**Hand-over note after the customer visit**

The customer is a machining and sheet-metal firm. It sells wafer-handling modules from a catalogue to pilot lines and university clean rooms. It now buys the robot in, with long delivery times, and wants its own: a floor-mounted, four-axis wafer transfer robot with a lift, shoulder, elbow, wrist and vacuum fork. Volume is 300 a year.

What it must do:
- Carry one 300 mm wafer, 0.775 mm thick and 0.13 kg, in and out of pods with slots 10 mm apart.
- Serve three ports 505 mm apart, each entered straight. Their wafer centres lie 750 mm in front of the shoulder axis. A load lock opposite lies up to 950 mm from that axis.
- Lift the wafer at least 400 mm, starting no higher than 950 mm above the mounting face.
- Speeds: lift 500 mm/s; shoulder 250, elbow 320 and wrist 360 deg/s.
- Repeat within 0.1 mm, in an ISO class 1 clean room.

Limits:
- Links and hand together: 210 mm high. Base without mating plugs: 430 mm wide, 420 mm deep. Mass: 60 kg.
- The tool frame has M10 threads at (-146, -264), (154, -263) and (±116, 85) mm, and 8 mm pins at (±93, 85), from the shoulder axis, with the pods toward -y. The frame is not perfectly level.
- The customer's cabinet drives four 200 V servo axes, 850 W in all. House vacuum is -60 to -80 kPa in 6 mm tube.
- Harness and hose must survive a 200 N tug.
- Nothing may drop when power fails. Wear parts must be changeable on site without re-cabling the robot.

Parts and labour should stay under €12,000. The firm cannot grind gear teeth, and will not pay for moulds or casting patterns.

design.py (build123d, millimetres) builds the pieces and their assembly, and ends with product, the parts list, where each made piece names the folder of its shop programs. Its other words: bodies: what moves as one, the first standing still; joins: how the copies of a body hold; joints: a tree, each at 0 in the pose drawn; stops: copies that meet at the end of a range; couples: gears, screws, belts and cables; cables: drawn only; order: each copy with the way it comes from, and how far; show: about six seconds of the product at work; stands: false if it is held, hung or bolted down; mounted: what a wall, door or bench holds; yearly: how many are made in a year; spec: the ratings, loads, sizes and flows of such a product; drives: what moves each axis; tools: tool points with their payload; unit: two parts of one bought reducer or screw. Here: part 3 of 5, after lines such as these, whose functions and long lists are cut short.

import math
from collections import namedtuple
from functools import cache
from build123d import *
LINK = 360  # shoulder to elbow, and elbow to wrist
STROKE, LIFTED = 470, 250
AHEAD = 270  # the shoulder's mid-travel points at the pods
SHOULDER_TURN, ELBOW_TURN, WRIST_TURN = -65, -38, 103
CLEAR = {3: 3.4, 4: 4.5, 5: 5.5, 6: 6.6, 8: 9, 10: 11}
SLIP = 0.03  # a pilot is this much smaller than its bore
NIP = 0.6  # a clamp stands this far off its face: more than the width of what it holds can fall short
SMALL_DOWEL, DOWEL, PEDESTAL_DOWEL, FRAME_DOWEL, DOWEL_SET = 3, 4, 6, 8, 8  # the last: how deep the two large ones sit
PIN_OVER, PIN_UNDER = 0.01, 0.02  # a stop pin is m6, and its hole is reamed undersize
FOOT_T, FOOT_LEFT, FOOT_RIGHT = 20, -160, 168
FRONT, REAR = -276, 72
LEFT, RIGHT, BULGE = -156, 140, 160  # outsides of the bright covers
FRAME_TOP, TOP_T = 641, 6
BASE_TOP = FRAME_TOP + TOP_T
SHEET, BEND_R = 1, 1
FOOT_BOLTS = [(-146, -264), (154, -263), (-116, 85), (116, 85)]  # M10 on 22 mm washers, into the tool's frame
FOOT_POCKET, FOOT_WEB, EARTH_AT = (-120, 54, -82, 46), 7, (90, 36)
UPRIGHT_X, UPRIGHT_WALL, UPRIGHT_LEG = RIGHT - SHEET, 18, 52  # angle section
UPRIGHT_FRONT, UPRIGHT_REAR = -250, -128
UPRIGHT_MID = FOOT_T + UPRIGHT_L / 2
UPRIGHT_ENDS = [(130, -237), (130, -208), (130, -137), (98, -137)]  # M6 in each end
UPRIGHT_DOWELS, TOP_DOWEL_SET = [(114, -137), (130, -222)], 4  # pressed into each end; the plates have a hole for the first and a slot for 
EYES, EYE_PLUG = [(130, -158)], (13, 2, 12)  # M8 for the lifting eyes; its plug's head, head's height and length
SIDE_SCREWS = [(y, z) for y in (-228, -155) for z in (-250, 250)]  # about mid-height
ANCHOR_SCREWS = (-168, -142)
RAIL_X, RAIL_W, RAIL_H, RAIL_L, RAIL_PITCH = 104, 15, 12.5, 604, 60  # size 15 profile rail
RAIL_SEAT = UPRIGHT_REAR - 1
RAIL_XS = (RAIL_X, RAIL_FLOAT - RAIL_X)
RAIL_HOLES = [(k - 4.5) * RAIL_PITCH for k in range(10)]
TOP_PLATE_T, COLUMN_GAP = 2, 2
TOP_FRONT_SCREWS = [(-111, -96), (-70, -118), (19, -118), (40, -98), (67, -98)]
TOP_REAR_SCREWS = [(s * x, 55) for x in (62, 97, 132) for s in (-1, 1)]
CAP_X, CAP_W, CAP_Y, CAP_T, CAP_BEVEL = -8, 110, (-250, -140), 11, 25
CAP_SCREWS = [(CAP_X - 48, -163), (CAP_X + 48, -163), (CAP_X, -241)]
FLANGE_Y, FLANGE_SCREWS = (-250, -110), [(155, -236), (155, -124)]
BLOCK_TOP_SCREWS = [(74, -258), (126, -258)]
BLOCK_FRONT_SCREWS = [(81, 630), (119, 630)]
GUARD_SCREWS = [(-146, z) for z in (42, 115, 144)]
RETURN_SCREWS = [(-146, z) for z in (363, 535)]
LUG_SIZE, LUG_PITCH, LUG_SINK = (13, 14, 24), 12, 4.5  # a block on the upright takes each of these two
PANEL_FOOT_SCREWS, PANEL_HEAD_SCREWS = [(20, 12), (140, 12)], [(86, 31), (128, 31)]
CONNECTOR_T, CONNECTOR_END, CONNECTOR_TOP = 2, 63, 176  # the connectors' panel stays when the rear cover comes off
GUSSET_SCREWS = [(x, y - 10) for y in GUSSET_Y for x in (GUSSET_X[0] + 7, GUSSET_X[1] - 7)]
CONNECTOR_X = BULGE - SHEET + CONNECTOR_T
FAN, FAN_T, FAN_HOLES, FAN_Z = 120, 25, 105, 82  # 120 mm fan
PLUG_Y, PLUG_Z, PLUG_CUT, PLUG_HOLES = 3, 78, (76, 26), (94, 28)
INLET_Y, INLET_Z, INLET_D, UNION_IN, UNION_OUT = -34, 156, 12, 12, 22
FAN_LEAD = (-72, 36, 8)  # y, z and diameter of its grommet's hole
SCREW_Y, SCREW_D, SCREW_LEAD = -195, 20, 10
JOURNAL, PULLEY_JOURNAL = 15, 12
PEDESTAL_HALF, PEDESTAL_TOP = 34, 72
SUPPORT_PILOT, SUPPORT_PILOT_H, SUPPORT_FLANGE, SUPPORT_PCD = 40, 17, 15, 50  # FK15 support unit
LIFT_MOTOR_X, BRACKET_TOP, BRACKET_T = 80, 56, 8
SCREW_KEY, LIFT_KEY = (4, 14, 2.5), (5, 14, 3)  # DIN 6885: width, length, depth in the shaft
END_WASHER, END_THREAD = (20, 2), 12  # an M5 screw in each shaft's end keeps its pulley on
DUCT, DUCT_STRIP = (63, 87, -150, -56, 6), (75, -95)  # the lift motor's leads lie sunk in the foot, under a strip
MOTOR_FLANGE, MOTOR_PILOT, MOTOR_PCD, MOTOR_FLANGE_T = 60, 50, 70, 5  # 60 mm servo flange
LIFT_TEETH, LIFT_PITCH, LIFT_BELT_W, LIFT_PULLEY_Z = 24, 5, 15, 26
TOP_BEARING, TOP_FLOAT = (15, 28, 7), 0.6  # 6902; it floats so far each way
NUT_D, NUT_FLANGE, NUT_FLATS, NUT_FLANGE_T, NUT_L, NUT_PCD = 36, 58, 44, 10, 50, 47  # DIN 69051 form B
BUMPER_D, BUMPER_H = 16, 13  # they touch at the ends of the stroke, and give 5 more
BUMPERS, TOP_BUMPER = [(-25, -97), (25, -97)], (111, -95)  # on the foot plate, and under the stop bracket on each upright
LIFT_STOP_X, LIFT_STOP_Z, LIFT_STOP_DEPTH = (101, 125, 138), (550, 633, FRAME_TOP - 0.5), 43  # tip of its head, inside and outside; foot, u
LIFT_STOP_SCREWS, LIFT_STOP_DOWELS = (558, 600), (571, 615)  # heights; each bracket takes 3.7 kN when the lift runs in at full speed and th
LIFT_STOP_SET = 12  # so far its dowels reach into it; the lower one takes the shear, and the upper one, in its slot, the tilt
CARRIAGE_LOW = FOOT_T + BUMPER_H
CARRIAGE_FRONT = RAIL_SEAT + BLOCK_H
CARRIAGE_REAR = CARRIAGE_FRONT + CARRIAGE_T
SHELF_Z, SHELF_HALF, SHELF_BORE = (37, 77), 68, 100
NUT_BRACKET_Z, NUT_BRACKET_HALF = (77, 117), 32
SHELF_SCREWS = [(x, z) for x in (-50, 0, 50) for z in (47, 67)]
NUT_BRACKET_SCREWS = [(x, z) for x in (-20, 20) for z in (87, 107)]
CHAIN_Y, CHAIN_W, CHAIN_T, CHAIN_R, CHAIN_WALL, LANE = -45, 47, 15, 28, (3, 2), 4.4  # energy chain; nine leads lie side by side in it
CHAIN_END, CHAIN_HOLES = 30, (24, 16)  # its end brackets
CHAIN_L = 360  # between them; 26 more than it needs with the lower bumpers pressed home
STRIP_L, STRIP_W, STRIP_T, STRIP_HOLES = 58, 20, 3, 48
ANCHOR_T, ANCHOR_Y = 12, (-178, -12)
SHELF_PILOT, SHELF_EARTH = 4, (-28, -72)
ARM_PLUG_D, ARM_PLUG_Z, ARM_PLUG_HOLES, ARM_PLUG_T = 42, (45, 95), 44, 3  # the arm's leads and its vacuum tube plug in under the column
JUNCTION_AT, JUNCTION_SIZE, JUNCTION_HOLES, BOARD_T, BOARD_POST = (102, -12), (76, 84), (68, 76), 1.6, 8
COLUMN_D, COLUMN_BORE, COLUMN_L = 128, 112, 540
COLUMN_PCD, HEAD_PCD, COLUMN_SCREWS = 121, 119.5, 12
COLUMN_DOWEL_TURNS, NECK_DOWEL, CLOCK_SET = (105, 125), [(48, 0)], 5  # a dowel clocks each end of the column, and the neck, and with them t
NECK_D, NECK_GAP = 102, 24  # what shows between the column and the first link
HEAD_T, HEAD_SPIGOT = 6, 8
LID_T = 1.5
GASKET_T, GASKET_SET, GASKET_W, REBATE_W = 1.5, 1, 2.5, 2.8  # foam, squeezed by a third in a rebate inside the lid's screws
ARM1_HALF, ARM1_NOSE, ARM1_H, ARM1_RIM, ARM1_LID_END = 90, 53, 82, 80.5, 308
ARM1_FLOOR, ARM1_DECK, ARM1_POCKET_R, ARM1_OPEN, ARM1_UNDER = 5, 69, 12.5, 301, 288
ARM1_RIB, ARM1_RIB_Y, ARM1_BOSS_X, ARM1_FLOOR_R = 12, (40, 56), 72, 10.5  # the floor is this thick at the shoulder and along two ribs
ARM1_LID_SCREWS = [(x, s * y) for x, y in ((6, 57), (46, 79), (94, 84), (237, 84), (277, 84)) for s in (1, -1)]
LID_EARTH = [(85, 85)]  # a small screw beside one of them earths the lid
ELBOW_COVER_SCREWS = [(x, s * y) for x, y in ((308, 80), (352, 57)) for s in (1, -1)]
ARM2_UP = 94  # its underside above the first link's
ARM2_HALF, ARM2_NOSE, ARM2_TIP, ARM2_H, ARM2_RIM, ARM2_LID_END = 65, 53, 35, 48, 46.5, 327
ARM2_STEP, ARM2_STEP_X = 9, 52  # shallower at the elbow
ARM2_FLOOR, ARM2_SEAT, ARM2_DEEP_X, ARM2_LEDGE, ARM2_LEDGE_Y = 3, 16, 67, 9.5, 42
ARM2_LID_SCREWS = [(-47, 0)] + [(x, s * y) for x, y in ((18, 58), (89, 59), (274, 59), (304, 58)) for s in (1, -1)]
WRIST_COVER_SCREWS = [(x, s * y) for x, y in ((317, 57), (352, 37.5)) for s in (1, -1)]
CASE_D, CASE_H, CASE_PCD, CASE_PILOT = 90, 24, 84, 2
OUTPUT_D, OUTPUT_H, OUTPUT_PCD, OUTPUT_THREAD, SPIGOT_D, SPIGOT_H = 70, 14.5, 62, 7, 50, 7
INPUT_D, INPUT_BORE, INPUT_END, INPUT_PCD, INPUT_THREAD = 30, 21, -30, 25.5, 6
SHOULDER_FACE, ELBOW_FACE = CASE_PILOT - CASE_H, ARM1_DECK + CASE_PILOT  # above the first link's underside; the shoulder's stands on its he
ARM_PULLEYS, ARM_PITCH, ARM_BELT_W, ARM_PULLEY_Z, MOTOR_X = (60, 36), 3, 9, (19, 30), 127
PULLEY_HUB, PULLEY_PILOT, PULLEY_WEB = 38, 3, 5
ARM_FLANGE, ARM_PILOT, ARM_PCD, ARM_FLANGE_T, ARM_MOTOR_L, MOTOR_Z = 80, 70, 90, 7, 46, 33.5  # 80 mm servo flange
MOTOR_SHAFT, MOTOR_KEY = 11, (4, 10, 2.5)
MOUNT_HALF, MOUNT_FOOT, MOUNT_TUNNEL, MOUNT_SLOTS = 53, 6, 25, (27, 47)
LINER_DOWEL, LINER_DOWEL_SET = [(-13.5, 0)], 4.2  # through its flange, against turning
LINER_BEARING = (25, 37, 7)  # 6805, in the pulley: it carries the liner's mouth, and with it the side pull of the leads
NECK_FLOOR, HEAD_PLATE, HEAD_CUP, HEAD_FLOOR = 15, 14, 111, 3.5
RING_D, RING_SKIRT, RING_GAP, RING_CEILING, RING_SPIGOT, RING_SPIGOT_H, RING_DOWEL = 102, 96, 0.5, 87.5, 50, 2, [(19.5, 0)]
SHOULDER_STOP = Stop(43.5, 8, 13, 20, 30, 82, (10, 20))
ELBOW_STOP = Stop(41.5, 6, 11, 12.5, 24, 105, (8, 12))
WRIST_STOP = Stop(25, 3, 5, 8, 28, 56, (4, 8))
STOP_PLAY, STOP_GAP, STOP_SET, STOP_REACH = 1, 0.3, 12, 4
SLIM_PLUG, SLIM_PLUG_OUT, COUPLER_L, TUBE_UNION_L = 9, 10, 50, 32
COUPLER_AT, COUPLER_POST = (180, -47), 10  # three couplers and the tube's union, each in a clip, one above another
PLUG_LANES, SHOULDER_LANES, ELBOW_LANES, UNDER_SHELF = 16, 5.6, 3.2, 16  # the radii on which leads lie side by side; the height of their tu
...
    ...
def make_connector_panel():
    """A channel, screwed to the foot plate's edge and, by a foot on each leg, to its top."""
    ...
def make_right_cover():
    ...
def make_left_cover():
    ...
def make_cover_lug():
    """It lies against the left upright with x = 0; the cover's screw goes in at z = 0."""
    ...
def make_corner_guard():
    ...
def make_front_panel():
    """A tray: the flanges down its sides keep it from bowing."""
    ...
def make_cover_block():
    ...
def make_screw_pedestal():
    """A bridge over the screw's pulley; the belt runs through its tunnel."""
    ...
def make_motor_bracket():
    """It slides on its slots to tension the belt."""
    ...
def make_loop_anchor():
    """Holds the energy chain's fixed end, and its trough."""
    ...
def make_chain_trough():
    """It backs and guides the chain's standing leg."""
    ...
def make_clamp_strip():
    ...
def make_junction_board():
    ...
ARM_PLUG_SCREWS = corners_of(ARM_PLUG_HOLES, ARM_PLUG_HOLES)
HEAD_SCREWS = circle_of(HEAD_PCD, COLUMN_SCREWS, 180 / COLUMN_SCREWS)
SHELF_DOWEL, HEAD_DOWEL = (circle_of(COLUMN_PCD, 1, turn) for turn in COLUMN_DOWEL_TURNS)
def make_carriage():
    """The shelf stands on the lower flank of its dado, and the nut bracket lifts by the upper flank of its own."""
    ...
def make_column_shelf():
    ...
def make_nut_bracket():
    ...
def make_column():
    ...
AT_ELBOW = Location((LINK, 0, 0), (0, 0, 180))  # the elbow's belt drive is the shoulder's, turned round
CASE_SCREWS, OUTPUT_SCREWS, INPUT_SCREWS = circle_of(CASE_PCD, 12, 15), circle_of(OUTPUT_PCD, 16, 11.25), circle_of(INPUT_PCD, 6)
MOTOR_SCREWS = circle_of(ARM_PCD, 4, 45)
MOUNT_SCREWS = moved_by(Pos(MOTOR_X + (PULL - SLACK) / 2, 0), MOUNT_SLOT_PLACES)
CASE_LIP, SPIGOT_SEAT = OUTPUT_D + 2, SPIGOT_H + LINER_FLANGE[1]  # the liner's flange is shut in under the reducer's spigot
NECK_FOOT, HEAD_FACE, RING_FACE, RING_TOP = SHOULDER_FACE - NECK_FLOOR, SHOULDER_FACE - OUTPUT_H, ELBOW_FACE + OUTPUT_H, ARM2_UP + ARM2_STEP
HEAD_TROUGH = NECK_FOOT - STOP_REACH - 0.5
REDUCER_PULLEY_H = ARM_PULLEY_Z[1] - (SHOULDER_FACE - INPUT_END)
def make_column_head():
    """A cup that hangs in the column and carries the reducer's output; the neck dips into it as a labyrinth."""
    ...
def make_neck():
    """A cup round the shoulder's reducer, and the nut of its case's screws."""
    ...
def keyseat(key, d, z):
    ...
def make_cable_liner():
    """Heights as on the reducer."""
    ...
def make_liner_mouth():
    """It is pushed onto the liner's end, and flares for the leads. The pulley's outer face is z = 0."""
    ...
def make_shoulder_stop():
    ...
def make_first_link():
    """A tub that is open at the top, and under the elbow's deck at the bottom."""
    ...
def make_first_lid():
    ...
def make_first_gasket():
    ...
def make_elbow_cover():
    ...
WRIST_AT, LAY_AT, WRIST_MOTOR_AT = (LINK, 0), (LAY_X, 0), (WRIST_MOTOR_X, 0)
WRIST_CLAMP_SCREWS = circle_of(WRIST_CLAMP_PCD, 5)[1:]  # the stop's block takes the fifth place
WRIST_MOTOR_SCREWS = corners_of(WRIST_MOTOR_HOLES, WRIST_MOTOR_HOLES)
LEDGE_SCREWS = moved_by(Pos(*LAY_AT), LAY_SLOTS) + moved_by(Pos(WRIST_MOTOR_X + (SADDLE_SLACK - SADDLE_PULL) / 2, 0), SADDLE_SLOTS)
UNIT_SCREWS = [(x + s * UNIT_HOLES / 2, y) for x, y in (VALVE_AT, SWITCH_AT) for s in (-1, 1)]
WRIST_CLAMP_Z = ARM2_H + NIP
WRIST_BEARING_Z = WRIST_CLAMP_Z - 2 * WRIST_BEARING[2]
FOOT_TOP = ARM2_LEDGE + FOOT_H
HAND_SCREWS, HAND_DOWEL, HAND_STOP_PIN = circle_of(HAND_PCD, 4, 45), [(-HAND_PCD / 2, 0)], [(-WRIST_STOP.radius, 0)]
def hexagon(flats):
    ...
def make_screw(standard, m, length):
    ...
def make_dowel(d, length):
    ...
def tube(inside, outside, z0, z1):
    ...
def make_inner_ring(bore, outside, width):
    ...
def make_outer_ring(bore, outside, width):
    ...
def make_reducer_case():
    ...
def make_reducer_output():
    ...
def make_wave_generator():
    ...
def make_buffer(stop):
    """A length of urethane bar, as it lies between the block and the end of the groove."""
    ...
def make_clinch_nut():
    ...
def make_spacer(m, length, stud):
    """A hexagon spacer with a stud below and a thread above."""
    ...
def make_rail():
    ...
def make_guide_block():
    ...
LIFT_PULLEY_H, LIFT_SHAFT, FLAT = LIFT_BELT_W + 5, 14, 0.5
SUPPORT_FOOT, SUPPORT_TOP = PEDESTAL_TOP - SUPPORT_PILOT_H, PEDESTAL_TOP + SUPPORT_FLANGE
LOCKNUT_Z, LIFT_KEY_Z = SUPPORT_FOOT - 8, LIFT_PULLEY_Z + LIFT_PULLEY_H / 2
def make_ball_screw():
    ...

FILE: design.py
def make_ball_nut():
    with BuildPart() as part:
        turned((SCREW_D + 0.1, -NUT_FLANGE_T), (NUT_FLANGE, -NUT_FLANGE_T), (NUT_FLANGE, 0), (NUT_D - SLIP, 0), (NUT_D - SLIP, NUT_L - NUT_FLANGE_T, 0.5), (SCREW_D + 0.1, NUT_L - NUT_FLANGE_T))
        for side in (1, -1):
            block(-NUT_FLANGE, NUT_FLANGE, side * NUT_FLATS / 2, side * NUT_FLANGE, -NUT_FLANGE_T, 0, CUT)
        hole(top(NUT_HOLES, 0), CLEAR[6], NUT_FLANGE_T)
    return part.part


def make_support_housing():
    with BuildPart() as part:
        prism(panel(-26, 26, -26, 26, 6), PEDESTAL_TOP, SUPPORT_TOP)
        turned((0, SUPPORT_FOOT), (SUPPORT_PILOT - SLIP, SUPPORT_FOOT, 0.5), (SUPPORT_PILOT - SLIP, PEDESTAL_TOP), (0, PEDESTAL_TOP))
        hole(top(CENTRE, SUPPORT_TOP), 26.1, SUPPORT_TOP)
        counterbored(top(circle_of(SUPPORT_PCD, 4, 45), SUPPORT_TOP), 5, 5, SUPPORT_FLANGE)
    return part.part


def make_support_sleeve():
    with BuildPart() as part:
        tube(JOURNAL, 26, SUPPORT_FOOT, SUPPORT_TOP)
    return part.part


def make_locknut(m, outside, thick):
    with BuildPart() as part:
        turned((m, 0), (outside, 0, 0.5), (outside, thick, 1), (m, thick))
        prism(discs(circle_of(outside + 1, 4, 45), 4), 0, thick, CUT)
    return part.part

def pulley_d(count, pitch):
    return round(count * pitch / math.pi - 0.25 * pitch, 1)


def pulley(count, pitch, z0, z1, rim=4, thick=0.8):
    """Teeth between two flanges."""
    d = pulley_d(count, pitch)
    prism(discs(CENTRE, d) - discs(circle_of(d - 0.15 * pitch, count, 180 / count), 0.6 * pitch), z0, z1)
    tube(0, d + rim, z0, z0 + thick)
    tube(0, d + rim, z1 - thick, z1)


def keyed_bore(bore, key, z0, z1):
    hole(top(CENTRE, z1), bore + 0.02, z1 - z0)
    block(0, bore / 2 + key[0] - key[2] + 0.2, -key[0] / 2 - 0.01, key[0] / 2 + 0.01, z0, z1, CUT)


SET_SCREW_L = 10


def make_keyed_pulley(count, pitch, high, bore, key, m, *flanges):
    """Its set screw stands a quarter turn from the key."""
    with BuildPart() as part:
        pulley(count, pitch, 0, high, *flanges)
        keyed_bore(bore, key, 0, high)
        hole(facing(SOUTH, [(0, -count * pitch / 2, high / 2)]), m, count * pitch / 2)
    return part.part


def make_lift_pulley(bore, key):
    return make_keyed_pulley(LIFT_TEETH, LIFT_PITCH, LIFT_PULLEY_H, bore, key, 5, 6, 1.5)


def make_end_washer():
    with BuildPart() as part:
        tube(CLEAR[5], END_WASHER[0], 0, END_WASHER[1])
    return part.part


ARM_PULLEY_H = ARM_PULLEY_Z[1] - ARM_PULLEY_Z[0]


def make_reducer_pulley():
    """The end of the reducer's input shaft lies on z = 0."""
    high = REDUCER_PULLEY_H
    with BuildPart() as part:
        tube(0, PULLEY_HUB, -PULLEY_PILOT, high)
        pulley(ARM_PULLEYS[0], ARM_PITCH, high - ARM_PULLEY_H, high)
        seat(under(CENTRE, -PULLEY_PILOT), INPUT_D, PULLEY_PILOT)
        hole(top(CENTRE, high), PULLEY_HUB - 6, high - PULLEY_WEB)
        seat(top(CENTRE, high), LINER_BEARING[1], LINER_BEARING[2] + NIP)
        hole(top(CENTRE, PULLEY_WEB), INPUT_BORE, PULLEY_WEB)
        hole(top(INPUT_SCREWS, PULLEY_WEB), CLEAR[3], PULLEY_WEB)
    return part.part


def make_small_pulley():
    z0, z1 = WRIST_PULLEY_Z
    with BuildPart() as part:
        pulley(WRIST_PULLEYS[0], WRIST_PITCH, z0, z1)
        hole(top(CENTRE, z1), BRIDGE_BEARING[0], z1 - z0)
    return part.part


def make_wrist_pulley():
    with BuildPart() as part:
        pulley(WRIST_PULLEYS[1], WRIST_PITCH, *WRIST_PULLEY_Z)
        keyed_bore(WRIST_BEARING[0], KEY, *WRIST_PULLEY_Z)
    return part.part


def make_large_pulley():
    z0, z1 = FAST_PULLEY_Z
    with BuildPart() as part:
        pulley(FAST_PULLEYS[1], FAST_PITCH, z0, z1)
        hole(top(CENTRE, z1), LAY_BEARING[0], z1 - z0)
        hole(top(circle_of(*PULLEY_HOLES[:2], 30), z1), PULLEY_HOLES[2], z1 - z0)
    return part.part


FAST_HUB_Z = WRIST_MOTOR_Z - FAST_PULLEY_Z[0] + WRIST_HUB[1] / 2  # of its set screw, from the motor's flange


def make_fast_pulley():
    """Heights as on its motor."""
    (z1, z0), (d, length) = (WRIST_MOTOR_Z - z for z in FAST_PULLEY_Z), WRIST_HUB
    with BuildPart() as part:
        pulley(FAST_PULLEYS[0], FAST_PITCH, z0, z1)
        tube(0, d, z1, z1 + length)
        hole(under(CENTRE, z0), WRIST_MOTOR_SHAFT + 0.02, z1 + length - z0)
        hole(facing(SOUTH, [(0, -d / 2, FAST_HUB_Z)]), 3, d / 2)
    return part.part


def make_key(key):
    with BuildPart() as part:
        prism(slots(CENTRE, key[1], key[0], 90), 0, key[0], plane=Plane.YZ)
    return part.part


def make_belt(d0, d1, distance, width, thick):
    def loop(r0, r1):
        lean = math.asin((r1 - r0) / distance)
        a, b = (Vector(x - r * math.sin(lean), r * math.cos(lean)) for x, r in ((0, r0), (distance, r1)))
        with BuildSketch() as sketch:
            with BuildLine():
                Line(a, b)
                ThreePointArc(b, (distance + r1, 0), (b.X, -b.Y))
                Line((b.X, -b.Y), (a.X, -a.Y))
                ThreePointArc((a.X, -a.Y), (-r0, 0), a)
            make_face()
        return sketch.sketch

    with BuildPart() as part:
        prism(loop(d0 / 2 + thick, d1 / 2 + thick) - loop(d0 / 2, d1 / 2), 0, width)
    return part.part


SOCKET_X, SOCKET_OUT, SOCKET_DOWN = (-12, 2), 8, 10  # power and encoder sockets on a motor's +y side
ROTOR_D, ARM_ROTOR_D, ROTOR_FROM = 30, 45, 6


def stack(length):
    return round(0.3 * length)


def make_servo(flange, thick, pilot, pcd, m, length, shaft, rotor, brake=False, slim_plugs=False):
    """Flange on z = 0, encoder at the far end; drawn with its plugs in."""
    half = flange / 2
    with BuildPart() as part:
        prism(panel(-half, half, -half, half, 3), 0, thick)
        prism(panel(-half, half, -half, half) - discs(circle_of(pcd + 10, 4, 45), 2 * m + 13), thick, length - 4)
        turned((0, -2), (pilot - SLIP, -2, 0.5), (pilot - SLIP, length, 1), (0, length))
        for x in SOCKET_X:
            block(x - 6, x + 6, 0, half + SOCKET_OUT, length - SOCKET_DOWN - 5, length - SOCKET_DOWN + 5)
        if slim_plugs:
            prism(discs([(x, length - SOCKET_DOWN) for x in SOCKET_X], SLIM_PLUG), -half - SOCKET_OUT - SLIM_PLUG_OUT, -half, plane=Plane.XZ)
        if brake:
            block(-11, 1, 0, half + SOCKET_OUT, length - 4 * SOCKET_DOWN - 5, length - 4 * SOCKET_DOWN + 5)
        hole(top(circle_of(pcd, 4, 45), thick), CLEAR[m], thick)
        hole(under(CENTRE, -2), shaft + 0.1, length - 4)
        hole(under(CENTRE, ROTOR_FROM - 0.5), rotor + 1, stack(length) + 1)
    return part.part


@cache
def make_arm_servo():
    return make_servo(ARM_FLANGE, ARM_FLANGE_T, ARM_PILOT, ARM_PCD, 5, ARM_MOTOR_L, MOTOR_SHAFT, ARM_ROTOR_D, slim_plugs=True)


FLAT_MOTOR_H, FLAT_SOCKET = 23, (-27, 7, 14)  # its sockets' x, y each side and z


def make_flat_servo():
    with BuildPart() as part:
        prism(panel(-WRIST_FLANGE / 2, WRIST_FLANGE / 2, -WRIST_FLANGE / 2, WRIST_FLANGE / 2, 3), 0, 2)
        turned((0, -2), (WRIST_MOTOR_PILOT - SLIP, -2, 0.3), (WRIST_MOTOR_PILOT - SLIP, 0), (43, 0), (43, FLAT_MOTOR_H, 1), (0, FLAT_MOTOR_H))
        for side in (1, -1):
            block(FLAT_SOCKET[0], 0, side * FLAT_SOCKET[1] - 5, side * FLAT_SOCKET[1] + 5, FLAT_SOCKET[2] - 4, FLAT_SOCKET[2] + 4)
        hole(top(WRIST_MOTOR_SCREWS, 2), CLEAR[3], 2)
        hole(under(CENTRE, -2), WRIST_MOTOR_SHAFT + 0.1, FLAT_MOTOR_H - 2)
        hole(under(CENTRE, ROTOR_FROM - 0.5), ROTOR_D + 1, stack(FLAT_MOTOR_H) + 1)
    return part.part


@cache
def make_rotor(d, out, length, rotor=ROTOR_D, key=None, high=0, end_thread=0):
    """Its shaft stands out so far below the flange. It has a flat, and a keyseat in the middle of a pulley so high."""
    with BuildPart() as part:
        turned((0, -out), (d - 0.02, -out, 0.3), (d - 0.02, length - 7), (0, length - 7))
        tube(0, rotor, ROTOR_FROM, ROTOR_FROM + stack(length))
        block(-d, d, -d, FLAT - d / 2, -out, -2.5, CUT)
        if key:
            keyseat(key, d, high / 2 - out)
        if end_thread:
            hole(under(CENTRE, -out), 5, end_thread)
    return part.part


def make_arm_rotor():
    return make_rotor(MOTOR_SHAFT, MOTOR_Z - ARM_PULLEY_Z[0], ARM_MOTOR_L, ARM_ROTOR_D, MOTOR_KEY, ARM_PULLEY_H)


CHAIN_X = (CHAIN_T / 2 - UPRIGHT_X, CHAIN_T / 2 - UPRIGHT_X + 2 * CHAIN_R)
CHAIN_ENDS = (UPRIGHT_MID, CARRIAGE_LOW + LIFTED + sum(SHELF_Z) / 2)  # the middles of its brackets
LOOP_TOP = (sum(CHAIN_ENDS) + CHAIN_END + CHAIN_L - math.pi * CHAIN_R) / 2  # the centre of its bow, which rolls at half the lift's speed


def make_chain_end():
    """An end bracket of the energy chain. It lies against x = 0."""
    (side, web), half = CHAIN_WALL, CHAIN_W / 2
    with BuildPart() as part:
        prism(panel(0, CHAIN_T, -half, half) - panel(web, CHAIN_T, side - half, half - side), -CHAIN_END / 2, CHAIN_END / 2)
        block(CHAIN_T - web, CHAIN_T, -half, half, CHAIN_END / 2 - web, CHAIN_END / 2)
        hole(facing(EAST, [(web, y, z) for y, z in corners_of(*CHAIN_HOLES)]), CLEAR[3], web)
    return part.part


def make_arm_connector():
    """Receptacle with its flange under the shelf's floor, and the plug with its coupling ring below; drawn plugged together."""
    (z0, z1), floor, half = ARM_PLUG_Z, SHELF_Z[1], ARM_PLUG_HOLES / 2 + 5
    with BuildPart() as part:
        turned((0, z0), (ARM_PLUG_D, z0, 1), (ARM_PLUG_D, z0 + 7), (ARM_PLUG_D + 6, z0 + 7, 1), (ARM_PLUG_D + 6, z0 + 23, 1), (ARM_PLUG_D, z0 + 23), (ARM_PLUG_D, z1, 1), (0, z1))
        prism(panel(-half, half, -half, half, 5), floor - ARM_PLUG_T, floor)
        hole(top(ARM_PLUG_SCREWS, floor), CLEAR[3], ARM_PLUG_T)
        hole(top([lane(TUBE_LANE, 0, PLUG_LANES)[:2]], z1), 2.5, z1 - z0)  # the pneumatic contact
    return part.part


def make_eye_plug():
    d, high, length = EYE_PLUG
    with BuildPart() as part:
        turned((0, -length), (8, -length, 0.8), (8, 0), (d, 0), (d, high, 0.8), (0, high))
        block(-d, d, -0.8, 0.8, high / 2, high, CUT)
    return part.part


def make_bumper():
    with BuildPart() as part:
        turned((0, -5.5), (4, -5.5), (4, 0), (BUMPER_D, 0), (BUMPER_D, BUMPER_H, 2), (0, BUMPER_H))
    return part.part


def make_fan():
    half = FAN / 2
    with BuildPart() as part:
        prism(panel(-half, half, -half, half, 6), 0, 4)
        prism(panel(-half, half, -half, half, 6), FAN_T - 4, FAN_T)
        prism(discs(CENTRE, FAN - 0.4) + discs(corners_of(FAN_HOLES, FAN_HOLES), 9), 0, FAN_T)
        hole(top(CENTRE, FAN_T), FAN - 5, FAN_T)
        tube(0, 44, 2, FAN_T)
        with Locations((0, 0, FAN_T - 1)):
            Box(FAN - 3, 5, 2)
            Box(5, FAN - 3, 2)
        with PolarLocations(37, 7):
            with Locations(Location((0, 0, 12), (35, 0, 0))):
                Box(36, 24, 1.5)
        hole(top(corners_of(FAN_HOLES, FAN_HOLES), FAN_T), CLEAR[4], FAN_T)
    return part.part


def make_fan_guard():
    with BuildPart() as part:
        for d in range(22, FAN, 13):
            tube(d, d + 3.2, 1.6, 3.2)
        for angle in (45, -45):
            prism(slots(CENTRE, FAN_HOLES * math.sqrt(2), 3.2, angle), 0, 1.6)
        prism(discs(corners_of(FAN_HOLES, FAN_HOLES), 9), 0, 1.6)
        hole(top(corners_of(FAN_HOLES, FAN_HOLES), 1.6), CLEAR[4], 1.6)
    return part.part


LUG_T, LUG_L, WASHER_T = 0.8, 15, 0.5


def make_earth_terminal():
    """A ring terminal; its barrel points along +x."""
    with BuildPart() as part:
        prism(discs(CENTRE, 8) + panel(0, LUG_L, -2, 2), 0, LUG_T)
        prism(discs([(0, 2.4)], 4.6), 7, LUG_L, plane=Plane.YZ)
        hole(facing(EAST, [(LUG_L, 0, 2.4)]), 3, 6)
        hole(top(CENTRE, LUG_T), 4.3, LUG_T)
    return part.part


def make_toothed_washer():
    with BuildPart() as part:
        prism(discs(CENTRE, 8) - discs(circle_of(8, 8), 1.6) - discs(CENTRE, 4.3), 0, WASHER_T)
    return part.part


def clip_middle(d):
    """From a clip's screw to the middle of what it holds."""
    return (0, d / 2 + 6, d / 2 + 1)


@cache
def make_clip(d):
    """A P-clip, drawn shut; the cables run along x."""
    _, y, z = clip_middle(d)
    with BuildPart() as part:
        prism(discs(CENTRE, CLIP_W) + panel(-CLIP_W / 2, CLIP_W / 2, 0, y), 0, CLIP_FOOT)
        prism(discs([(y, z)], d + 2), -CLIP_W / 2, CLIP_W / 2, plane=Plane.YZ)
        hole(facing(EAST, [(CLIP_W / 2, y, z)]), d, CLIP_W)
        hole(top(CENTRE, CLIP_FOOT), CLEAR[3], CLIP_FOOT)
    return part.part


def make_grommet():
    d = FAN_LEAD[2]
    with BuildPart() as part:
        turned((4, -SHEET - 1.5), (d + 3, -SHEET - 1.5), (d + 3, -SHEET), (d, -SHEET), (d, 0), (d + 3, 0), (d + 3, 1.5), (4, 1.5))
    return part.part


PLUG_IN = 12  # the insert reaches this far into the base


def make_harness_socket():
    """Bulkhead housing with its insert and locking lever; the wall's outside is z = 0."""
    x, y = PLUG_CUT[0] / 2, PLUG_CUT[1] / 2
    with BuildPart() as part:
        prism(panel(-x - 15, x + 15, -y - 7, y + 7, 4), 0, 4)
        prism(panel(-x - 3, x + 3, -y - 3, y + 3, 4), 4, 30)
        prism(panel(-x, x, -y, y, 2), 14, 30, CUT)
        prism(panel(1 - x, x - 1, 1 - y, y - 1, 2), -PLUG_IN, 24)
        hole(top([(6 * i, 6 * j) for i in range(-5, 6) for j in (-1, 0, 1)], 24), 2.5, 6)
        for side in (1, -1):
            block(side * (x + 3), side * (x + 5), -5, y + 6, 16, 38)
        block(-x - 5, x + 5, y + 4, y + 6, 30, 38)
        hole(top(corners_of(*PLUG_HOLES), 4), CLEAR[4], 4)
    return part.part


def make_vacuum_inlet():
    """Bulkhead push-in union for 6 mm tube; the wall's outside is z = 0."""
    with BuildPart() as part:
        prism(hexagon(14), 0, 6)
        turned((0, -UNION_IN), (INLET_D, -UNION_IN), (INLET_D, 18), (9, 18), (9, 20), (INLET_D, 20), (INLET_D, UNION_OUT), (0, UNION_OUT))
        hole(top(CENTRE, UNION_OUT), 6, UNION_IN + UNION_OUT)
    return part.part


def make_tube_union():
    """Along x, with a release ring at each end."""
    half = TUBE_UNION_L / 2
    with BuildPart() as part:
        prism(annulus(4, SLIM_PLUG), -half, half, plane=Plane.YZ)
        for x in (1.5 - half, half - 3):
            prism(annulus(SLIM_PLUG - 3, SLIM_PLUG + 1), x, x + 1.5, CUT, Plane.YZ)
    return part.part


def make_coupler():
    """Plug and free socket along x, drawn plugged together, with a collet nut at each end."""
    half = COUPLER_L / 2
    with BuildPart() as part:
        prism(discs(CENTRE, SLIM_PLUG - 2), -half, half, plane=Plane.YZ)
        for side in (1, -1):
            prism(discs(CENTRE, SLIM_PLUG), *sorted((side * 0.25, side * (half - 5))), plane=Plane.YZ)
    return part.part


def make_inlet_nut():
    with BuildPart() as part:
        prism(hexagon(17) - discs(CENTRE, INLET_D), 0, 4)
    return part.part


FILTER_END = -56


def make_filter():
    with BuildPart() as part:
        turned((3, 0), (6, 0, 0.5), (6, -12), (10, -12), (10, -18), (16, -18, 1), (16, -46, 1), (9, -46), (9, FILTER_END), (3, FILTER_END))
    return part.part


UNIT_PORT, UNIT_SOCKET = (9.5, 17), 21  # x each way and height of the tube ports of valve and switch; height of their sockets


def make_air_unit(height):
    """A 10 mm in-line unit on a foot, with a push-in port at each end and a socket in its side."""
    with BuildPart() as part:
        prism(slots(CENTRE, UNIT_HOLES + 7, 10), 0, 3)
        block(-9, 9, -5, 5, 3, height)
        prism(discs([(0, UNIT_PORT[1])], 8), -UNIT_PORT[0], UNIT_PORT[0], plane=Plane.YZ)
        block(-3, 3, -9, -5, UNIT_SOCKET - 3, UNIT_SOCKET + 3)
        hole(facing(EAST, [(UNIT_PORT[0], 0, UNIT_PORT[1])]), 4.2, 2 * UNIT_PORT[0])
        hole(top([(-UNIT_HOLES / 2, 0), (UNIT_HOLES / 2, 0)], 3), CLEAR[3], 3)
    return part.part


FITTING_PORT, FITTING_H, HAND_TUBE = (12, 3.5), 7, 3  # y and height of its port


def make_vacuum_fitting():
    """The hollow screw of a banjo fitting; it is driven from above."""
    with BuildPart() as part:
        turned((0, -4), (5, -4), (5, FITTING_H), (8, FITTING_H), (8, FITTING_H + 1.5, 0.5), (0, FITTING_H + 1.5))
        prism(hexagon(2.5), FITTING_H - 1, FITTING_H + 1.5, CUT)
        hole(under(CENTRE, -4), 2.5, 4 + FITTING_PORT[1] + 1.2)
        hole(facing(NORTH, [(0, 3, FITTING_PORT[1])]), 2, 3)
    return part.part


def make_banjo():
    port = facing(NORTH, [(0, *FITTING_PORT)])
    with BuildPart() as part:
        tube(0, 9, 0, FITTING_H)
        prism(discs([(0, FITTING_PORT[1])], 6), -FITTING_PORT[0], 0, plane=Plane.XZ)
        hole(top(CENTRE, FITTING_H), 5, FITTING_H)
        hole(port, HAND_TUBE + 0.2, 6)
        hole(port, 2, FITTING_PORT[0])
    return part.part


def make_fibre_head():
    length, width, thick = FIBRE_HEAD
    with BuildPart() as part:
        prism(panel(-length / 2, length / 2, -width / 2, width / 2, 1.6), -thick, 0)
    return part.part


def make_o_ring():
    with BuildPart() as part:
        Torus(sum(O_RING) / 2, O_RING[1] / 2)
    return part.part


def window_outline():
    return panel(SENSOR_Y - WINDOW[0] / 2, SENSOR_Y + WINDOW[0] / 2, (SENSOR_H - WINDOW[1]) / 2, (SENSOR_H + WINDOW[1]) / 2, 1)


def make_mapping_sensor():
    with BuildPart() as part:
        prism(panel(*SENSOR_X, SENSOR_Y - SENSOR_W / 2, SENSOR_Y + SENSOR_W / 2, 1), 0, SENSOR_H)
        prism(slots([(SENSOR_SCREWS[0][0], SENSOR_Y)], SENSOR_W + 16, 8, 90), 0, 3)
        prism(window_outline(), SENSOR_X[1] - 1, SENSOR_X[1], CUT, Plane.YZ)
        hole(top(SENSOR_SCREWS, 3), CLEAR[3], 3)
        hole(facing(WEST, [(SENSOR_X[0], y, z) for y, z in across([FIBRE_PORT])]), 1.2, FIBRE_PORT_L)
        block(SENSOR_X[0] - 2, SENSOR_X[0], -6, 6, FIBRE_PORT[1] - 2, FIBRE_PORT[1] + 2)  # the clamp's lever
    return part.part


def make_sensor_seal():
    (thick, width), y0, y1 = SENSOR_SEAL, SENSOR_Y - SENSOR_W / 2, SENSOR_Y + SENSOR_W / 2
    with BuildPart() as part:
        prism(panel(y0 - thick, y1 + thick, 0, SENSOR_H + thick) - panel(y0, y1, 0, SENSOR_H), HAND_CAP_FRONT - width, HAND_CAP_FRONT, plane=Plane.YZ)
    return part.part


def make_sensor_window():
    with BuildPart() as part:
        prism(window_outline(), SENSOR_X[1] - 1, SENSOR_X[1], plane=Plane.YZ)
    return part.part


# ================================================================ places
TURN_OVER = Rot(180, 0, 0)
CARRIAGE = Pos(0, 0, CARRIAGE_LOW + LIFTED)
COLUMN = CARRIAGE * Pos(0, 0, SHELF_Z[1])
SHOULDER = COLUMN * Pos(0, 0, COLUMN_L + HEAD_T + NECK_GAP)
ARM1 = SHOULDER * Rot(0, 0, AHEAD + SHOULDER_TURN)
ELBOW = ARM1 * Location((LINK, 0, 0), (0, 0, ELBOW_TURN))
ARM2 = ELBOW * Pos(0, 0, ARM2_UP)
WRIST = ARM2 * Location((LINK, 0, 0), (0, 0, WRIST_TURN))
HAND = WRIST * Pos(0, 0, HAND_UP)
HALF_TURN = Rot(0, 0, 180)
DRIVES = [ARM1, ARM1 * AT_ELBOW]
CASES = [ARM1 * Pos(0, 0, SHOULDER_FACE) * TURN_OVER, ARM1 * Pos(LINK, 0, ELBOW_FACE)]
OUTPUTS = [SHOULDER * Pos(0, 0, SHOULDER_FACE) * TURN_OVER, ELBOW * Pos(0, 0, ELBOW_FACE)]
INPUTS = [case * Pos(0, 0, INPUT_END) * TURN_OVER for case in CASES]
MOUTHS = [place * Pos(0, 0, REDUCER_PULLEY_H) for place in INPUTS]
LINER_BEARINGS = [place * Pos(0, 0, -LINER_BEARING[2]) for place in MOUTHS]
ARM_MOTORS = [ARM1 * Pos(x, 0, MOTOR_Z) for x in (MOTOR_X, LINK - MOTOR_X)]
ARM_PULLEY_PLACES = [motor * Pos(0, 0, ARM_PULLEY_Z[0] - MOTOR_Z) for motor in ARM_MOTORS]
SHOULDER_GROOVE = SHOULDER * Location((0, 0, HEAD_TROUGH - SHOULDER_STOP.depth), (0, 0, AHEAD + 180))
ELBOW_GROOVE = ELBOW * Pos(0, 0, RING_TOP - ELBOW_STOP.depth) * HALF_TURN
WRIST_GROOVE = ARM2 * Pos(LINK, 0, ARM2_H - WRIST_STOP.depth)
BALL_SCREW_AT = Location((*SCREW_AT, 0), (0, 0, -90))  # its flat looks down the pedestal's tunnel
LIFT_SHAFTS = [BALL_SCREW_AT, Pos(*LIFT_MOTOR_AT)]
LIFT_MOTOR, LIFT_MOTOR_L = Pos(*LIFT_MOTOR_AT, BRACKET_TOP), 130
WRIST_MOTOR, LAY = ARM2 * Pos(*WRIST_MOTOR_AT, WRIST_MOTOR_Z) * TURN_OVER, ARM2 * Pos(*LAY_AT)
UPRIGHTS = [Pos(0, 0, UPRIGHT_MID), Location((0, 0, UPRIGHT_MID), (0, 180, 0))]
RAILS = [Pos(x, RAIL_SEAT, UPRIGHT_MID) for x in RAIL_XS]
STOP_BRACKETS = [Location((0, UPRIGHT_REAR + LIFT_STOP_DEPTH / 2, 0), (0, 0, turn)) for turn in (0, 180)]
BOTH_UPRIGHTS = [Location(), Pos(-sum(LIFT_STOP_X[1:]), 0, 0)]
FAN_PLACE = Location(Plane((LEFT, 0, FAN_Z), (0, 1, 0), WEST))
PLUG_PLACE, INLET_PLACE = (Location(Plane((CONNECTOR_X, y, z), (0, 1, 0), EAST)) for y, z in ((PLUG_Y, PLUG_Z), (INLET_Y, INLET_Z)))
JUNCTION, SIGNAL = Pos(*JUNCTION_AT, FOOT_T + BOARD_POST), ARM2 * Pos(*SIGNAL_AT, ARM2_LEDGE + SIGNAL_POST)
VALVE, SWITCH = (ARM2 * Pos(*at, ARM2_LEDGE) for at in (VALVE_AT, SWITCH_AT))
FITTING = HAND * Pos(PORT_X, 0, HAND_FLOOR)
CLIPS = [Location((x, y, ARM1_RIB + CLIP_POST), (0, 0, 0 if y > 0 else 180)) for x, y in ARM1_CLIPS] + [Pos(*ARM2_CLIP, ARM2_SEAT + SHORT_POST), Pos(*SENSOR_CLIP, ARM2_LEDGE)]
CLIP_PLACES = [link * clip for link, clip in zip(2 * [ARM1] + 2 * [ARM2], CLIPS)]
COUPLER_CLIPS = [Pos(*COUPLER_AT, ARM1_RIB + COUPLER_POST + k * (COUPLER_POST + CLIP_FOOT)) * HALF_TURN for k in range(4)]
COUPLERS = [clip * Pos(*clip_middle(SLIM_PLUG)) for clip in COUPLER_CLIPS]
EARTHS = [Pos(*EARTH_AT, FOOT_T), CARRIAGE * Location((*SHELF_EARTH, SHELF_Z[0]), (0, 180, 0)), ARM1 * Pos(*ARM1_EARTH, ARM1_FLOOR), ARM2 * Pos(*ARM2_EARTH, ARM2_SEAT)]  # the coating is masked here
SPACER_L = -UPRIGHT_X - (LEFT + 2 * SHEET)
WRIST_BEARINGS = [WRIST * Pos(0, 0, WRIST_BEARING_Z + k * WRIST_BEARING[2]) for k in (0, 1)]
LIFT_PULLEY_D = pulley_d(LIFT_TEETH, LIFT_PITCH)
ARM_PULLEY_D, WRIST_PULLEY_D, FAST_PULLEY_D = ([pulley_d(n, pitch) for n in counts] for counts, pitch in ((ARM_PULLEYS, ARM_PITCH), (WRIST_PULLEYS, WRIST_PITCH), (FAST_PULLEYS, FAST_PITCH)))


def within(frames, places):
    return [frame * place for frame in (frames if isinstance(frames, list) else [frames]) for place in places]


def buffer_places(groove, stop):
    """The second buffer is the first, turned over."""
    return within(groove, [Location(), Pos(0, 0, stop.buffer[1]) * TURN_OVER])


def key_places(frames, shaft, key, z):
    return within(frames, [Pos(shaft / 2 - key[2], 0, z)])


def on_flat(frames, shaft, length, z):
    """Places of set screws of that length whose tips bear on a shaft's flat."""
    return within(frames, facing(SOUTH, [(0, FLAT - shaft / 2 - length, z)]))


# Screws by their job: standard, thread, length, places. All but those of covers, lids and earths are set with thread lock.
SCREWS = {
    "Foot screw": ("ISO4762", 6, 25, under(across(UPRIGHT_ENDS), 7)),
    "Top screw": ("ISO10642", 6, 16, top(across(UPRIGHT_ENDS[:3]), BASE_TOP)),
    "Rail screw": ("ISO4762", 4, 16, facing(NORTH, [(s * RAIL_X, RAIL_SEAT + RAIL_H - 5.3, UPRIGHT_MID + z) for s in (1, -1) for z in RAIL_HOLES])),
    "Stop screw": ("ISO4762", 6, 55, within(BOTH_UPRIGHTS, lift_stop_places(LIFT_STOP_SCREWS, UPRIGHT_REAR + LIFT_STOP_DEPTH))),
    "Pedestal screw": ("ISO4762", 6, 65, top(PEDESTAL_SCREWS, PEDESTAL_TOP)),
    "Support screw": ("ISO4762", 5, 20, top(circle_of(SUPPORT_PCD, 4, 45, SCREW_AT), SUPPORT_TOP - 5)),
    "Bracket screw": ("ISO4762", 6, 45, top(BRACKET_SCREWS, BRACKET_TOP)),
    "Lift motor screw": ("ISO4762", 4, 12, within(LIFT_MOTOR, top(circle_of(MOTOR_PCD, 4, 45), MOTOR_FLANGE_T))),
    "Set screw": ("ISO4026", 5, SET_SCREW_L, [p for at, d in zip(LIFT_SHAFTS, (PULLEY_JOURNAL, LIFT_SHAFT)) for p in on_flat(at, d, SET_SCREW_L, LIFT_KEY_Z)]),
    "End screw": ("ISO4762", 5, 12, within(LIFT_SHAFTS, under(CENTRE, LIFT_PULLEY_Z - END_WASHER[1]))),
    "Arm set screw": ("ISO4026", 4, 8, on_flat(ARM_PULLEY_PLACES, MOTOR_SHAFT, 8, ARM_PULLEY_H / 2)),
    "Wrist set screw": ("ISO4026", 3, 4, on_flat(WRIST_MOTOR, WRIST_MOTOR_SHAFT, 4, FAST_HUB_Z)),
    "Earth screw": ("ISO7045", 4, 8, within(EARTHS[:2], top(CENTRE, WASHER_T + LUG_T))),
    "Link earth screw": ("ISO7045", 4, 6, within(EARTHS[2:], top(CENTRE, WASHER_T + LUG_T))),
    "Clip screw": ("ISO7045", 3, 6, within(CLIP_PLACES + [ARM1 * COUPLER_CLIPS[-1]], top(CENTRE, CLIP_FOOT))),
    "Cap screw": ("ISO7045", 4, 16, top(CAP_SCREWS, BASE_TOP + CAP_T)),
    "Plate screw": ("ISO7045", 4, 8, top(TOP_FRONT_SCREWS + TOP_REAR_SCREWS, BASE_TOP + TOP_PLATE_T)),
    "Block top screw": ("ISO7045", 4, 12, top(BLOCK_TOP_SCREWS, BASE_TOP)),
    "Front screw": ("ISO7045", 4, 8, facing(SOUTH, [(x, FRONT, z) for x, z in BLOCK_FRONT_SCREWS] + [(x, UPRIGHT_FRONT - 2 * SHEET, z) for x, z in GUARD_SCREWS]
                                            + [(x, UPRIGHT_FRONT - SHEET, z) for x, z in RETURN_SCREWS])),
    "Lug screw": ("ISO4762", 4, 16, facing(WEST, [(LUG_SINK - UPRIGHT_X - LUG_SIZE[0], y, z) for y, z in LUG_SCREWS])),
    "Side screw": ("ISO7045", 4, 8, [p for way, x in ((EAST, RIGHT), (WEST, LEFT + SHEET)) for p in facing(way, [(x, y, UPRIGHT_MID + z) for y, z in SIDE_SCREWS])]),
    "Flange screw": ("ISO7045", 4, 8, top(moved_by(PANEL, PANEL_FOOT_SCREWS) + FLANGE_SCREWS, FOOT_T + SHEET)),
    "Panel screw": ("ISO10642", 4, 10, top(moved_by(PANEL, PANEL_HEAD_SCREWS), BASE_TOP)),
    "Skirt screw": ("ISO7045", 4, 8, skirt_places(SHEET) + connector_places(CONNECTOR_T)),
    "Gusset screw": ("ISO4762", 4, 10, top(GUSSET_SCREWS, FOOT_T + CONNECTOR_T)),
    "Fan screw": ("ISO7045", 4, 30, within(FAN_PLACE, top(corners_of(FAN_HOLES, FAN_HOLES), FAN_T + 1.6))),
    "Socket screw": ("ISO7045", 4, 10, within(PLUG_PLACE, top(corners_of(*PLUG_HOLES), 4))),
    "Anchor screw": ("ISO4762", 4, 16, facing(WEST, [(4 - UPRIGHT_X - ANCHOR_T, y, UPRIGHT_MID) for y in ANCHOR_SCREWS])),
    "Strip screw": ("ISO4762", 3, 8, top(STRIP_SCREWS, FOOT_T + STRIP_T)),

    "Chain screw": ("ISO4762", 3, 8, [p for x, middle, inward in zip(CHAIN_X, CHAIN_ENDS, (1, -1))
                                      for p in facing((inward, 0, 0), [(x - inward * (CHAIN_T / 2 - CHAIN_WALL[1]), y, middle + z) for y, z in CHAIN_SCREWS])]),
    "Connector screw": ("ISO4762", 3, 8, within(CARRIAGE, under(ARM_PLUG_SCREWS, SHELF_Z[1] - ARM_PLUG_T))),
    "Board screw": ("ISO7045", 3, 6, within(JUNCTION, top(corners_of(*JUNCTION_HOLES), BOARD_T)) + within(SIGNAL, top(SIGNAL_HOLES, BOARD_T))),
    "Guide screw": ("ISO4762", 4, 20, within(CARRIAGE, facing(NORTH, [(x, CARRIAGE_REAR - 5, z) for x, z in BLOCK_SCREWS]))),
    "Shelf screw": ("ISO4762", 6, 25, within(CARRIAGE, facing(SOUTH, [(x, CARRIAGE_FRONT + 6, z) for x, z in SHELF_SCREWS]))),
    "Nut bracket screw": ("ISO4762", 6, 25, within(CARRIAGE, facing(NORTH, [(x, CARRIAGE_REAR - 6, z) for x, z in NUT_BRACKET_SCREWS]))),
    "Nut screw": ("ISO4762", 6, 20, within(CARRIAGE, under(NUT_SCREWS, NUT_BRACKET_Z[0] - NUT_FLANGE_T))),
    "Column screw": ("ISO4762", 4, 30, within(CARRIAGE, under(circle_of(COLUMN_PCD, COLUMN_SCREWS), SHELF_Z[0] + 20))),
    "Head screw": ("ISO10642", 3, 12, within(SHOULDER, top(HEAD_SCREWS, -NECK_GAP))),
    "Shoulder screw": ("ISO4762", 3, 20, within(SHOULDER, under(OUTPUT_SCREWS, HEAD_FACE - HEAD_PLATE))),
    "Neck screw": ("ISO4762", 3, 40, within(ARM1, top(CASE_SCREWS, ARM1_RIB))),
    "Case screw": ("ISO4762", 3, 30, within(CASES[1], under(CASE_SCREWS, -CASE_H))),
    "Pulley screw": ("ISO4762", 3, 10, within(INPUTS, top(INPUT_SCREWS, PULLEY_WEB))),
    "Motor screw": ("ISO4762", 5, 16, within(ARM_MOTORS, top(MOTOR_SCREWS, ARM_FLANGE_T))),
    "Mount screw": ("ISO4762", 4, 12, within(DRIVES, top(MOUNT_SCREWS, ARM1_RIB + MOUNT_FOOT))),
    "Lid screw": ("ISO7045", 4, 8, within(ARM1, top(ARM1_LID_SCREWS, ARM1_RIM + LID_T)) + within(ARM2, top(ARM2_LID_SCREWS, ARM2_RIM + LID_T))),
    "Small lid screw": ("ISO7045", 3, 8, within(ARM1, top(LID_EARTH, ARM1_RIM + LID_T))),
    "Service screw": ("ISO7045", 3, 8, within(ARM1, under(ELBOW_COVER_SCREWS, 0)) + within(ARM2, under(WRIST_COVER_SCREWS, 0))),
    "Elbow screw": ("ISO4762", 3, 30, within(ARM2, top(OUTPUT_SCREWS, ARM2_SEAT))),
    "Bridge screw": ("ISO4762", 3, 20, within(LAY, top(BRIDGE_BOLTS, LAY_ROOF[1] - LAY_SINK))),
    "Ledge screw": ("ISO4762", 3, 12, within(ARM2, top(LEDGE_SCREWS, FOOT_TOP))),
    "Wrist motor screw": ("ISO4762", 3, 6, within(WRIST_MOTOR, top(WRIST_MOTOR_SCREWS, 2))),
    "Unit screw": ("ISO4762", 3, 8, within(ARM2, top(UNIT_SCREWS, ARM2_LEDGE + 3))),
    "Wrist clamp screw": ("ISO10642", 3, 10, within(ARM2 * Pos(LINK, 0), top(WRIST_CLAMP_SCREWS, WRIST_CLAMP_Z + WRIST_CLAMP_T))),
    "Hand screw": ("ISO4762", 3, 14, within(HAND, top(HAND_SCREWS, HAND_FLOOR))),
    "Fork screw": ("ISO4762", 4, 20, within(HAND, top(FORK_SCREWS, HAND_H - 2))),
    "Wrist cap screw": ("ISO10642", 3, 20, within(HAND, top(HAND_CAP_SCREWS, HAND_H + HAND_CAP_H))),
    "Sensor screw": ("ISO4762", 3, 8, within(HAND, top(SENSOR_SCREWS, HAND_H + 3))),
    "Face screw": ("ISO7045", 3, 8, within(HAND, facing(EAST, [(HAND_FRONT + FACE_T, y, z) for y, z in FACE_SCREWS]))),
}
# Dowels by their job: diameter, length, places of their lower ends. They are pressed in with retaining compound.
DOWELS = {
    "Foot dowel": (FRAME_DOWEL, 2 * DOWEL_SET, top(across(UPRIGHT_DOWELS), FOOT_T - DOWEL_SET)),
    "Top dowel": (FRAME_DOWEL, DOWEL_SET + TOP_DOWEL_SET, top(across(UPRIGHT_DOWELS), FRAME_TOP - DOWEL_SET)),
    "Pedestal dowel": (PEDESTAL_DOWEL, 2 * DOWEL_SET, top(PEDESTAL_DOWELS, FOOT_T - DOWEL_SET)),
    "Bracket dowel": (PEDESTAL_DOWEL, DOWEL_SET + LIFT_STOP_SET, within(BOTH_UPRIGHTS, lift_stop_places(LIFT_STOP_DOWELS, UPRIGHT_REAR - DOWEL_SET))),
    "Column dowel": (SMALL_DOWEL, 2 * CLOCK_SET, within(COLUMN, top(SHELF_DOWEL, -CLOCK_SET) + top(HEAD_DOWEL, COLUMN_L - CLOCK_SET))),
    "Neck dowel": (SMALL_DOWEL, 2 * CLOCK_SET, within(ARM1, top(NECK_DOWEL, -NIP - CLOCK_SET))),
    "Liner dowel": (SMALL_DOWEL, 6, within(OUTPUTS, under(LINER_DOWEL, OUTPUT_H + SPIGOT_SEAT + LINER_DOWEL_SET))),
    "Ring dowel": (DOWEL, 10, within(ARM2, top(RING_DOWEL, ARM2_STEP + RING_SPIGOT_H - 6))),
    "Shoulder stop pin": (SHOULDER_STOP.pin + PIN_OVER, STOP_SET + STOP_REACH, within(ARM1, top([(SHOULDER_STOP.radius, 0)], NECK_FOOT - STOP_REACH))),
    "Elbow stop pin": (ELBOW_STOP.pin + PIN_OVER, 16, within(ARM1, top([(LINK + ELBOW_STOP.radius, 0)], ELBOW_FACE))),
    "Wrist stop pin": (WRIST_STOP.pin + PIN_OVER, 12, within(HAND, top(HAND_STOP_PIN, -2))),
    "Bridge dowel": (SMALL_DOWEL, 10, within(LAY, top(BRIDGE_DOWELS, FOOT_TOP - 5))),
    "Hand dowel": (SMALL_DOWEL, 10, within(HAND, top(HAND_DOWEL, HAND_FLANGE_Z[1] - 5) + top(FORK_DOWELS, ROOT_T - 5))),
}
CLINCH_NUTS = (under(TOP_REAR_SCREWS, BASE_TOP - SHEET) + facing(EAST, [(LEFT + SHEET, y, z) for y, z in FAN_SCREWS]) + facing(WEST, [(CONNECTOR_X - CONNECTOR_T, y, z) for y, z in PLUG_SCREWS])
               + facing(NORTH, [(x, UPRIGHT_FRONT, z) for x, z in GUARD_SCREWS]) + under(moved_by(PANEL, PANEL_HEAD_SCREWS), FRAME_TOP - SHEET))


def each(places, piece):
    return [place * piece for place in places]


def screws(name):
    return each(SCREWS[name][3], make_screw(*SCREWS[name][:3]))


def dowels(name):
    return each(DOWELS[name][2], make_dowel(*DOWELS[name][:2]))


if __name__ == "__main__":
    assembly = Compound(children=[
        Location() * make_foot_plate(),  # Foot plate-1
        *each(top(FOOT_BOLTS, 0), make_levelling_screw()),  # Levelling screw
        *each(UPRIGHTS, make_upright()),  # Upright
        Location() * make_top_plate(),  # Top plate-1
        Location() * make_screw_cap(),  # Screw cap-1
        Pos(0, 0, BASE_TOP) * make_column_plate(),  # Column plate-1
        Location() * make_rear_cover(),  # Rear cover-1
        Location() * make_connector_panel(),  # Connector panel-1
        Location() * make_right_cover(),  # Right cover-1
        Location() * make_left_cover(),  # Left cover-1
        *each([Pos(-UPRIGHT_X, UPRIGHT_FRONT, z) for _, z in RETURN_SCREWS], make_cover_lug()),  # Cover lug
        *each(top(across(EYES), BASE_TOP), make_eye_plug()),  # Eye plug
        Location() * make_corner_guard(),  # Corner guard-1
        PANEL * make_front_panel(),  # Front panel-1
        Location() * make_cover_block(),  # Cover block-1
        *each(facing(WEST, [(-UPRIGHT_X, y, UPRIGHT_MID + z) for y, z in SIDE_SCREWS]), make_spacer(4, SPACER_L, 8)),  # Cover spacer
        *each(CLINCH_NUTS, make_clinch_nut()),  # Clinch nut
        FAN_PLACE * make_fan(),  # Fan-1
        FAN_PLACE * Pos(0, 0, FAN_T) * make_fan_guard(),  # Fan guard-1
        *each(facing(WEST, [(LEFT, *FAN_LEAD[:2])]), make_grommet()),  # Grommet
        PLUG_PLACE * make_harness_socket(),  # Harness socket-1
        INLET_PLACE * make_vacuum_inlet(),  # Vacuum inlet-1
        INLET_PLACE * Pos(0, 0, -CONNECTOR_T - 4) * make_inlet_nut(),  # Inlet nut-1
        INLET_PLACE * make_filter(),  # Vacuum filter-1
        *each(EARTHS, make_toothed_washer()),  # Toothed washer
        *each(within(EARTHS, [Pos(0, 0, WASHER_T)]), make_earth_terminal()),  # Earth terminal
        JUNCTION * make_junction_board(),  # Junction board-1
        *each(top(JUNCTION_SCREWS, FOOT_T), make_spacer(3, BOARD_POST, 6)),  # Junction spacer
        Pos(0, 0, UPRIGHT_MID) * make_loop_anchor(),  # Loop anchor-1
        Pos(0, 0, UPRIGHT_MID) * make_chain_trough(),  # Chain trough-1
        Pos(-UPRIGHT_X, CHAIN_Y, CHAIN_ENDS[0]) * make_chain_end(),  # Chain fixed end-1
        Pos(-SHELF_HALF, CHAIN_Y, CHAIN_ENDS[1]) * HALF_TURN * make_chain_end(),  # Chain moving end-1
        Pos(*DUCT_STRIP, FOOT_T) * make_clamp_strip(),  # Clamp strip-1
        *each(RAILS, make_rail()),  # Rail
        *each(STOP_BRACKETS, make_stop_bracket()),  # Stop bracket
        *each(top(BUMPERS, FOOT_T) + under(across([TOP_BUMPER]), LIFT_STOP_Z[1]), make_bumper()),  # Bumper
        Location() * make_screw_pedestal(),  # Screw pedestal-1
        Pos(*SCREW_AT) * make_support_housing(),  # Support housing-1
        Pos(*SCREW_AT) * make_support_sleeve(),  # Support sleeve-1
        BALL_SCREW_AT * make_ball_screw(),  # Ball screw-1
        Pos(*SCREW_AT, LOCKNUT_Z) * make_locknut(JOURNAL, 25, SUPPORT_FOOT - LOCKNUT_Z),  # Screw locknut-1
        Pos(*SCREW_AT, BASE_TOP + TOP_FLOAT) * make_inner_ring(*TOP_BEARING),  # Top bearing inner-1
        Pos(*SCREW_AT, BASE_TOP + TOP_FLOAT) * make_outer_ring(*TOP_BEARING),  # Top bearing outer-1
        BALL_SCREW_AT * Pos(0, 0, LIFT_PULLEY_Z) * make_lift_pulley(PULLEY_JOURNAL, SCREW_KEY),  # Screw pulley-1
        Pos(*LIFT_MOTOR_AT, LIFT_PULLEY_Z) * make_lift_pulley(LIFT_SHAFT, LIFT_KEY),  # Motor pulley-1
        *each(key_places(LIFT_SHAFTS[0], PULLEY_JOURNAL, SCREW_KEY, LIFT_KEY_Z), make_key(SCREW_KEY)),  # Screw key
        *each(key_places(LIFT_SHAFTS[1], LIFT_SHAFT, LIFT_KEY, LIFT_KEY_Z), make_key(LIFT_KEY)),  # Lift key
        *each(within(LIFT_SHAFTS, under(CENTRE, LIFT_PULLEY_Z)), make_end_washer()),  # End washer
        Pos(*SCREW_AT, LIFT_PULLEY_Z + 2.5) * make_belt(LIFT_PULLEY_D, LIFT_PULLEY_D, LIFT_MOTOR_X, LIFT_BELT_W, 2),  # Lift belt-1
        Location() * make_motor_bracket(),  # Motor bracket-1
        LIFT_MOTOR * make_servo(MOTOR_FLANGE, MOTOR_FLANGE_T, MOTOR_PILOT, MOTOR_PCD, 4, LIFT_MOTOR_L, LIFT_SHAFT, ROTOR_D, brake=True),  # Lift motor-1
        LIFT_MOTOR * make_rotor(LIFT_SHAFT, BRACKET_TOP - LIFT_PULLEY_Z, LIFT_MOTOR_L, ROTOR_D, LIFT_KEY, LIFT_PULLEY_H, END_THREAD),  # Lift rotor-1
        CARRIAGE * make_carriage(),  # Carriage-1
        *each([CARRIAGE * Pos(x, RAIL_SEAT, z) for x, z in BLOCKS], make_guide_block()),  # Guide block
        CARRIAGE * make_nut_bracket(),  # Nut bracket-1
        CARRIAGE * Pos(*SCREW_AT, NUT_BRACKET_Z[0]) * make_ball_nut(),  # Ball nut-1
        CARRIAGE * make_column_shelf(),  # Column shelf-1
        CARRIAGE * make_arm_connector(),  # Arm connector-1
        COLUMN * make_column(),  # Column-1
        SHOULDER * make_column_head(),  # Column head-1
        SHOULDER_GROOVE * make_shoulder_stop(),  # Shoulder stop-1
        *each(buffer_places(SHOULDER_GROOVE, SHOULDER_STOP), make_buffer(SHOULDER_STOP)),  # Shoulder buffer
        *each(CASES, make_reducer_case()),  # Reducer case
        *each(OUTPUTS, make_reducer_output()),  # Reducer output
        *each(CASES, make_wave_generator()),  # Wave generator
        *each(OUTPUTS, make_cable_liner()),  # Cable liner
        *each(MOUTHS, make_liner_mouth()),  # Liner mouth
        *each(LINER_BEARINGS, make_inner_ring(*LINER_BEARING)),  # Liner bearing inner
        *each(LINER_BEARINGS, make_outer_ring(*LINER_BEARING)),  # Liner bearing outer
        ARM1 * make_neck(),  # Neck-1
        ARM1 * make_first_link(),  # First link-1
        ARM1 * Pos(0, 0, ARM1_RIM - GASKET_SET) * make_first_gasket(),  # First gasket-1
        ARM1 * Pos(0, 0, ARM1_RIM) * make_first_lid(),  # First lid-1
        ARM1 * make_elbow_cover(),  # Elbow cover-1
        *each(INPUTS, make_reducer_pulley()),  # Reducer pulley
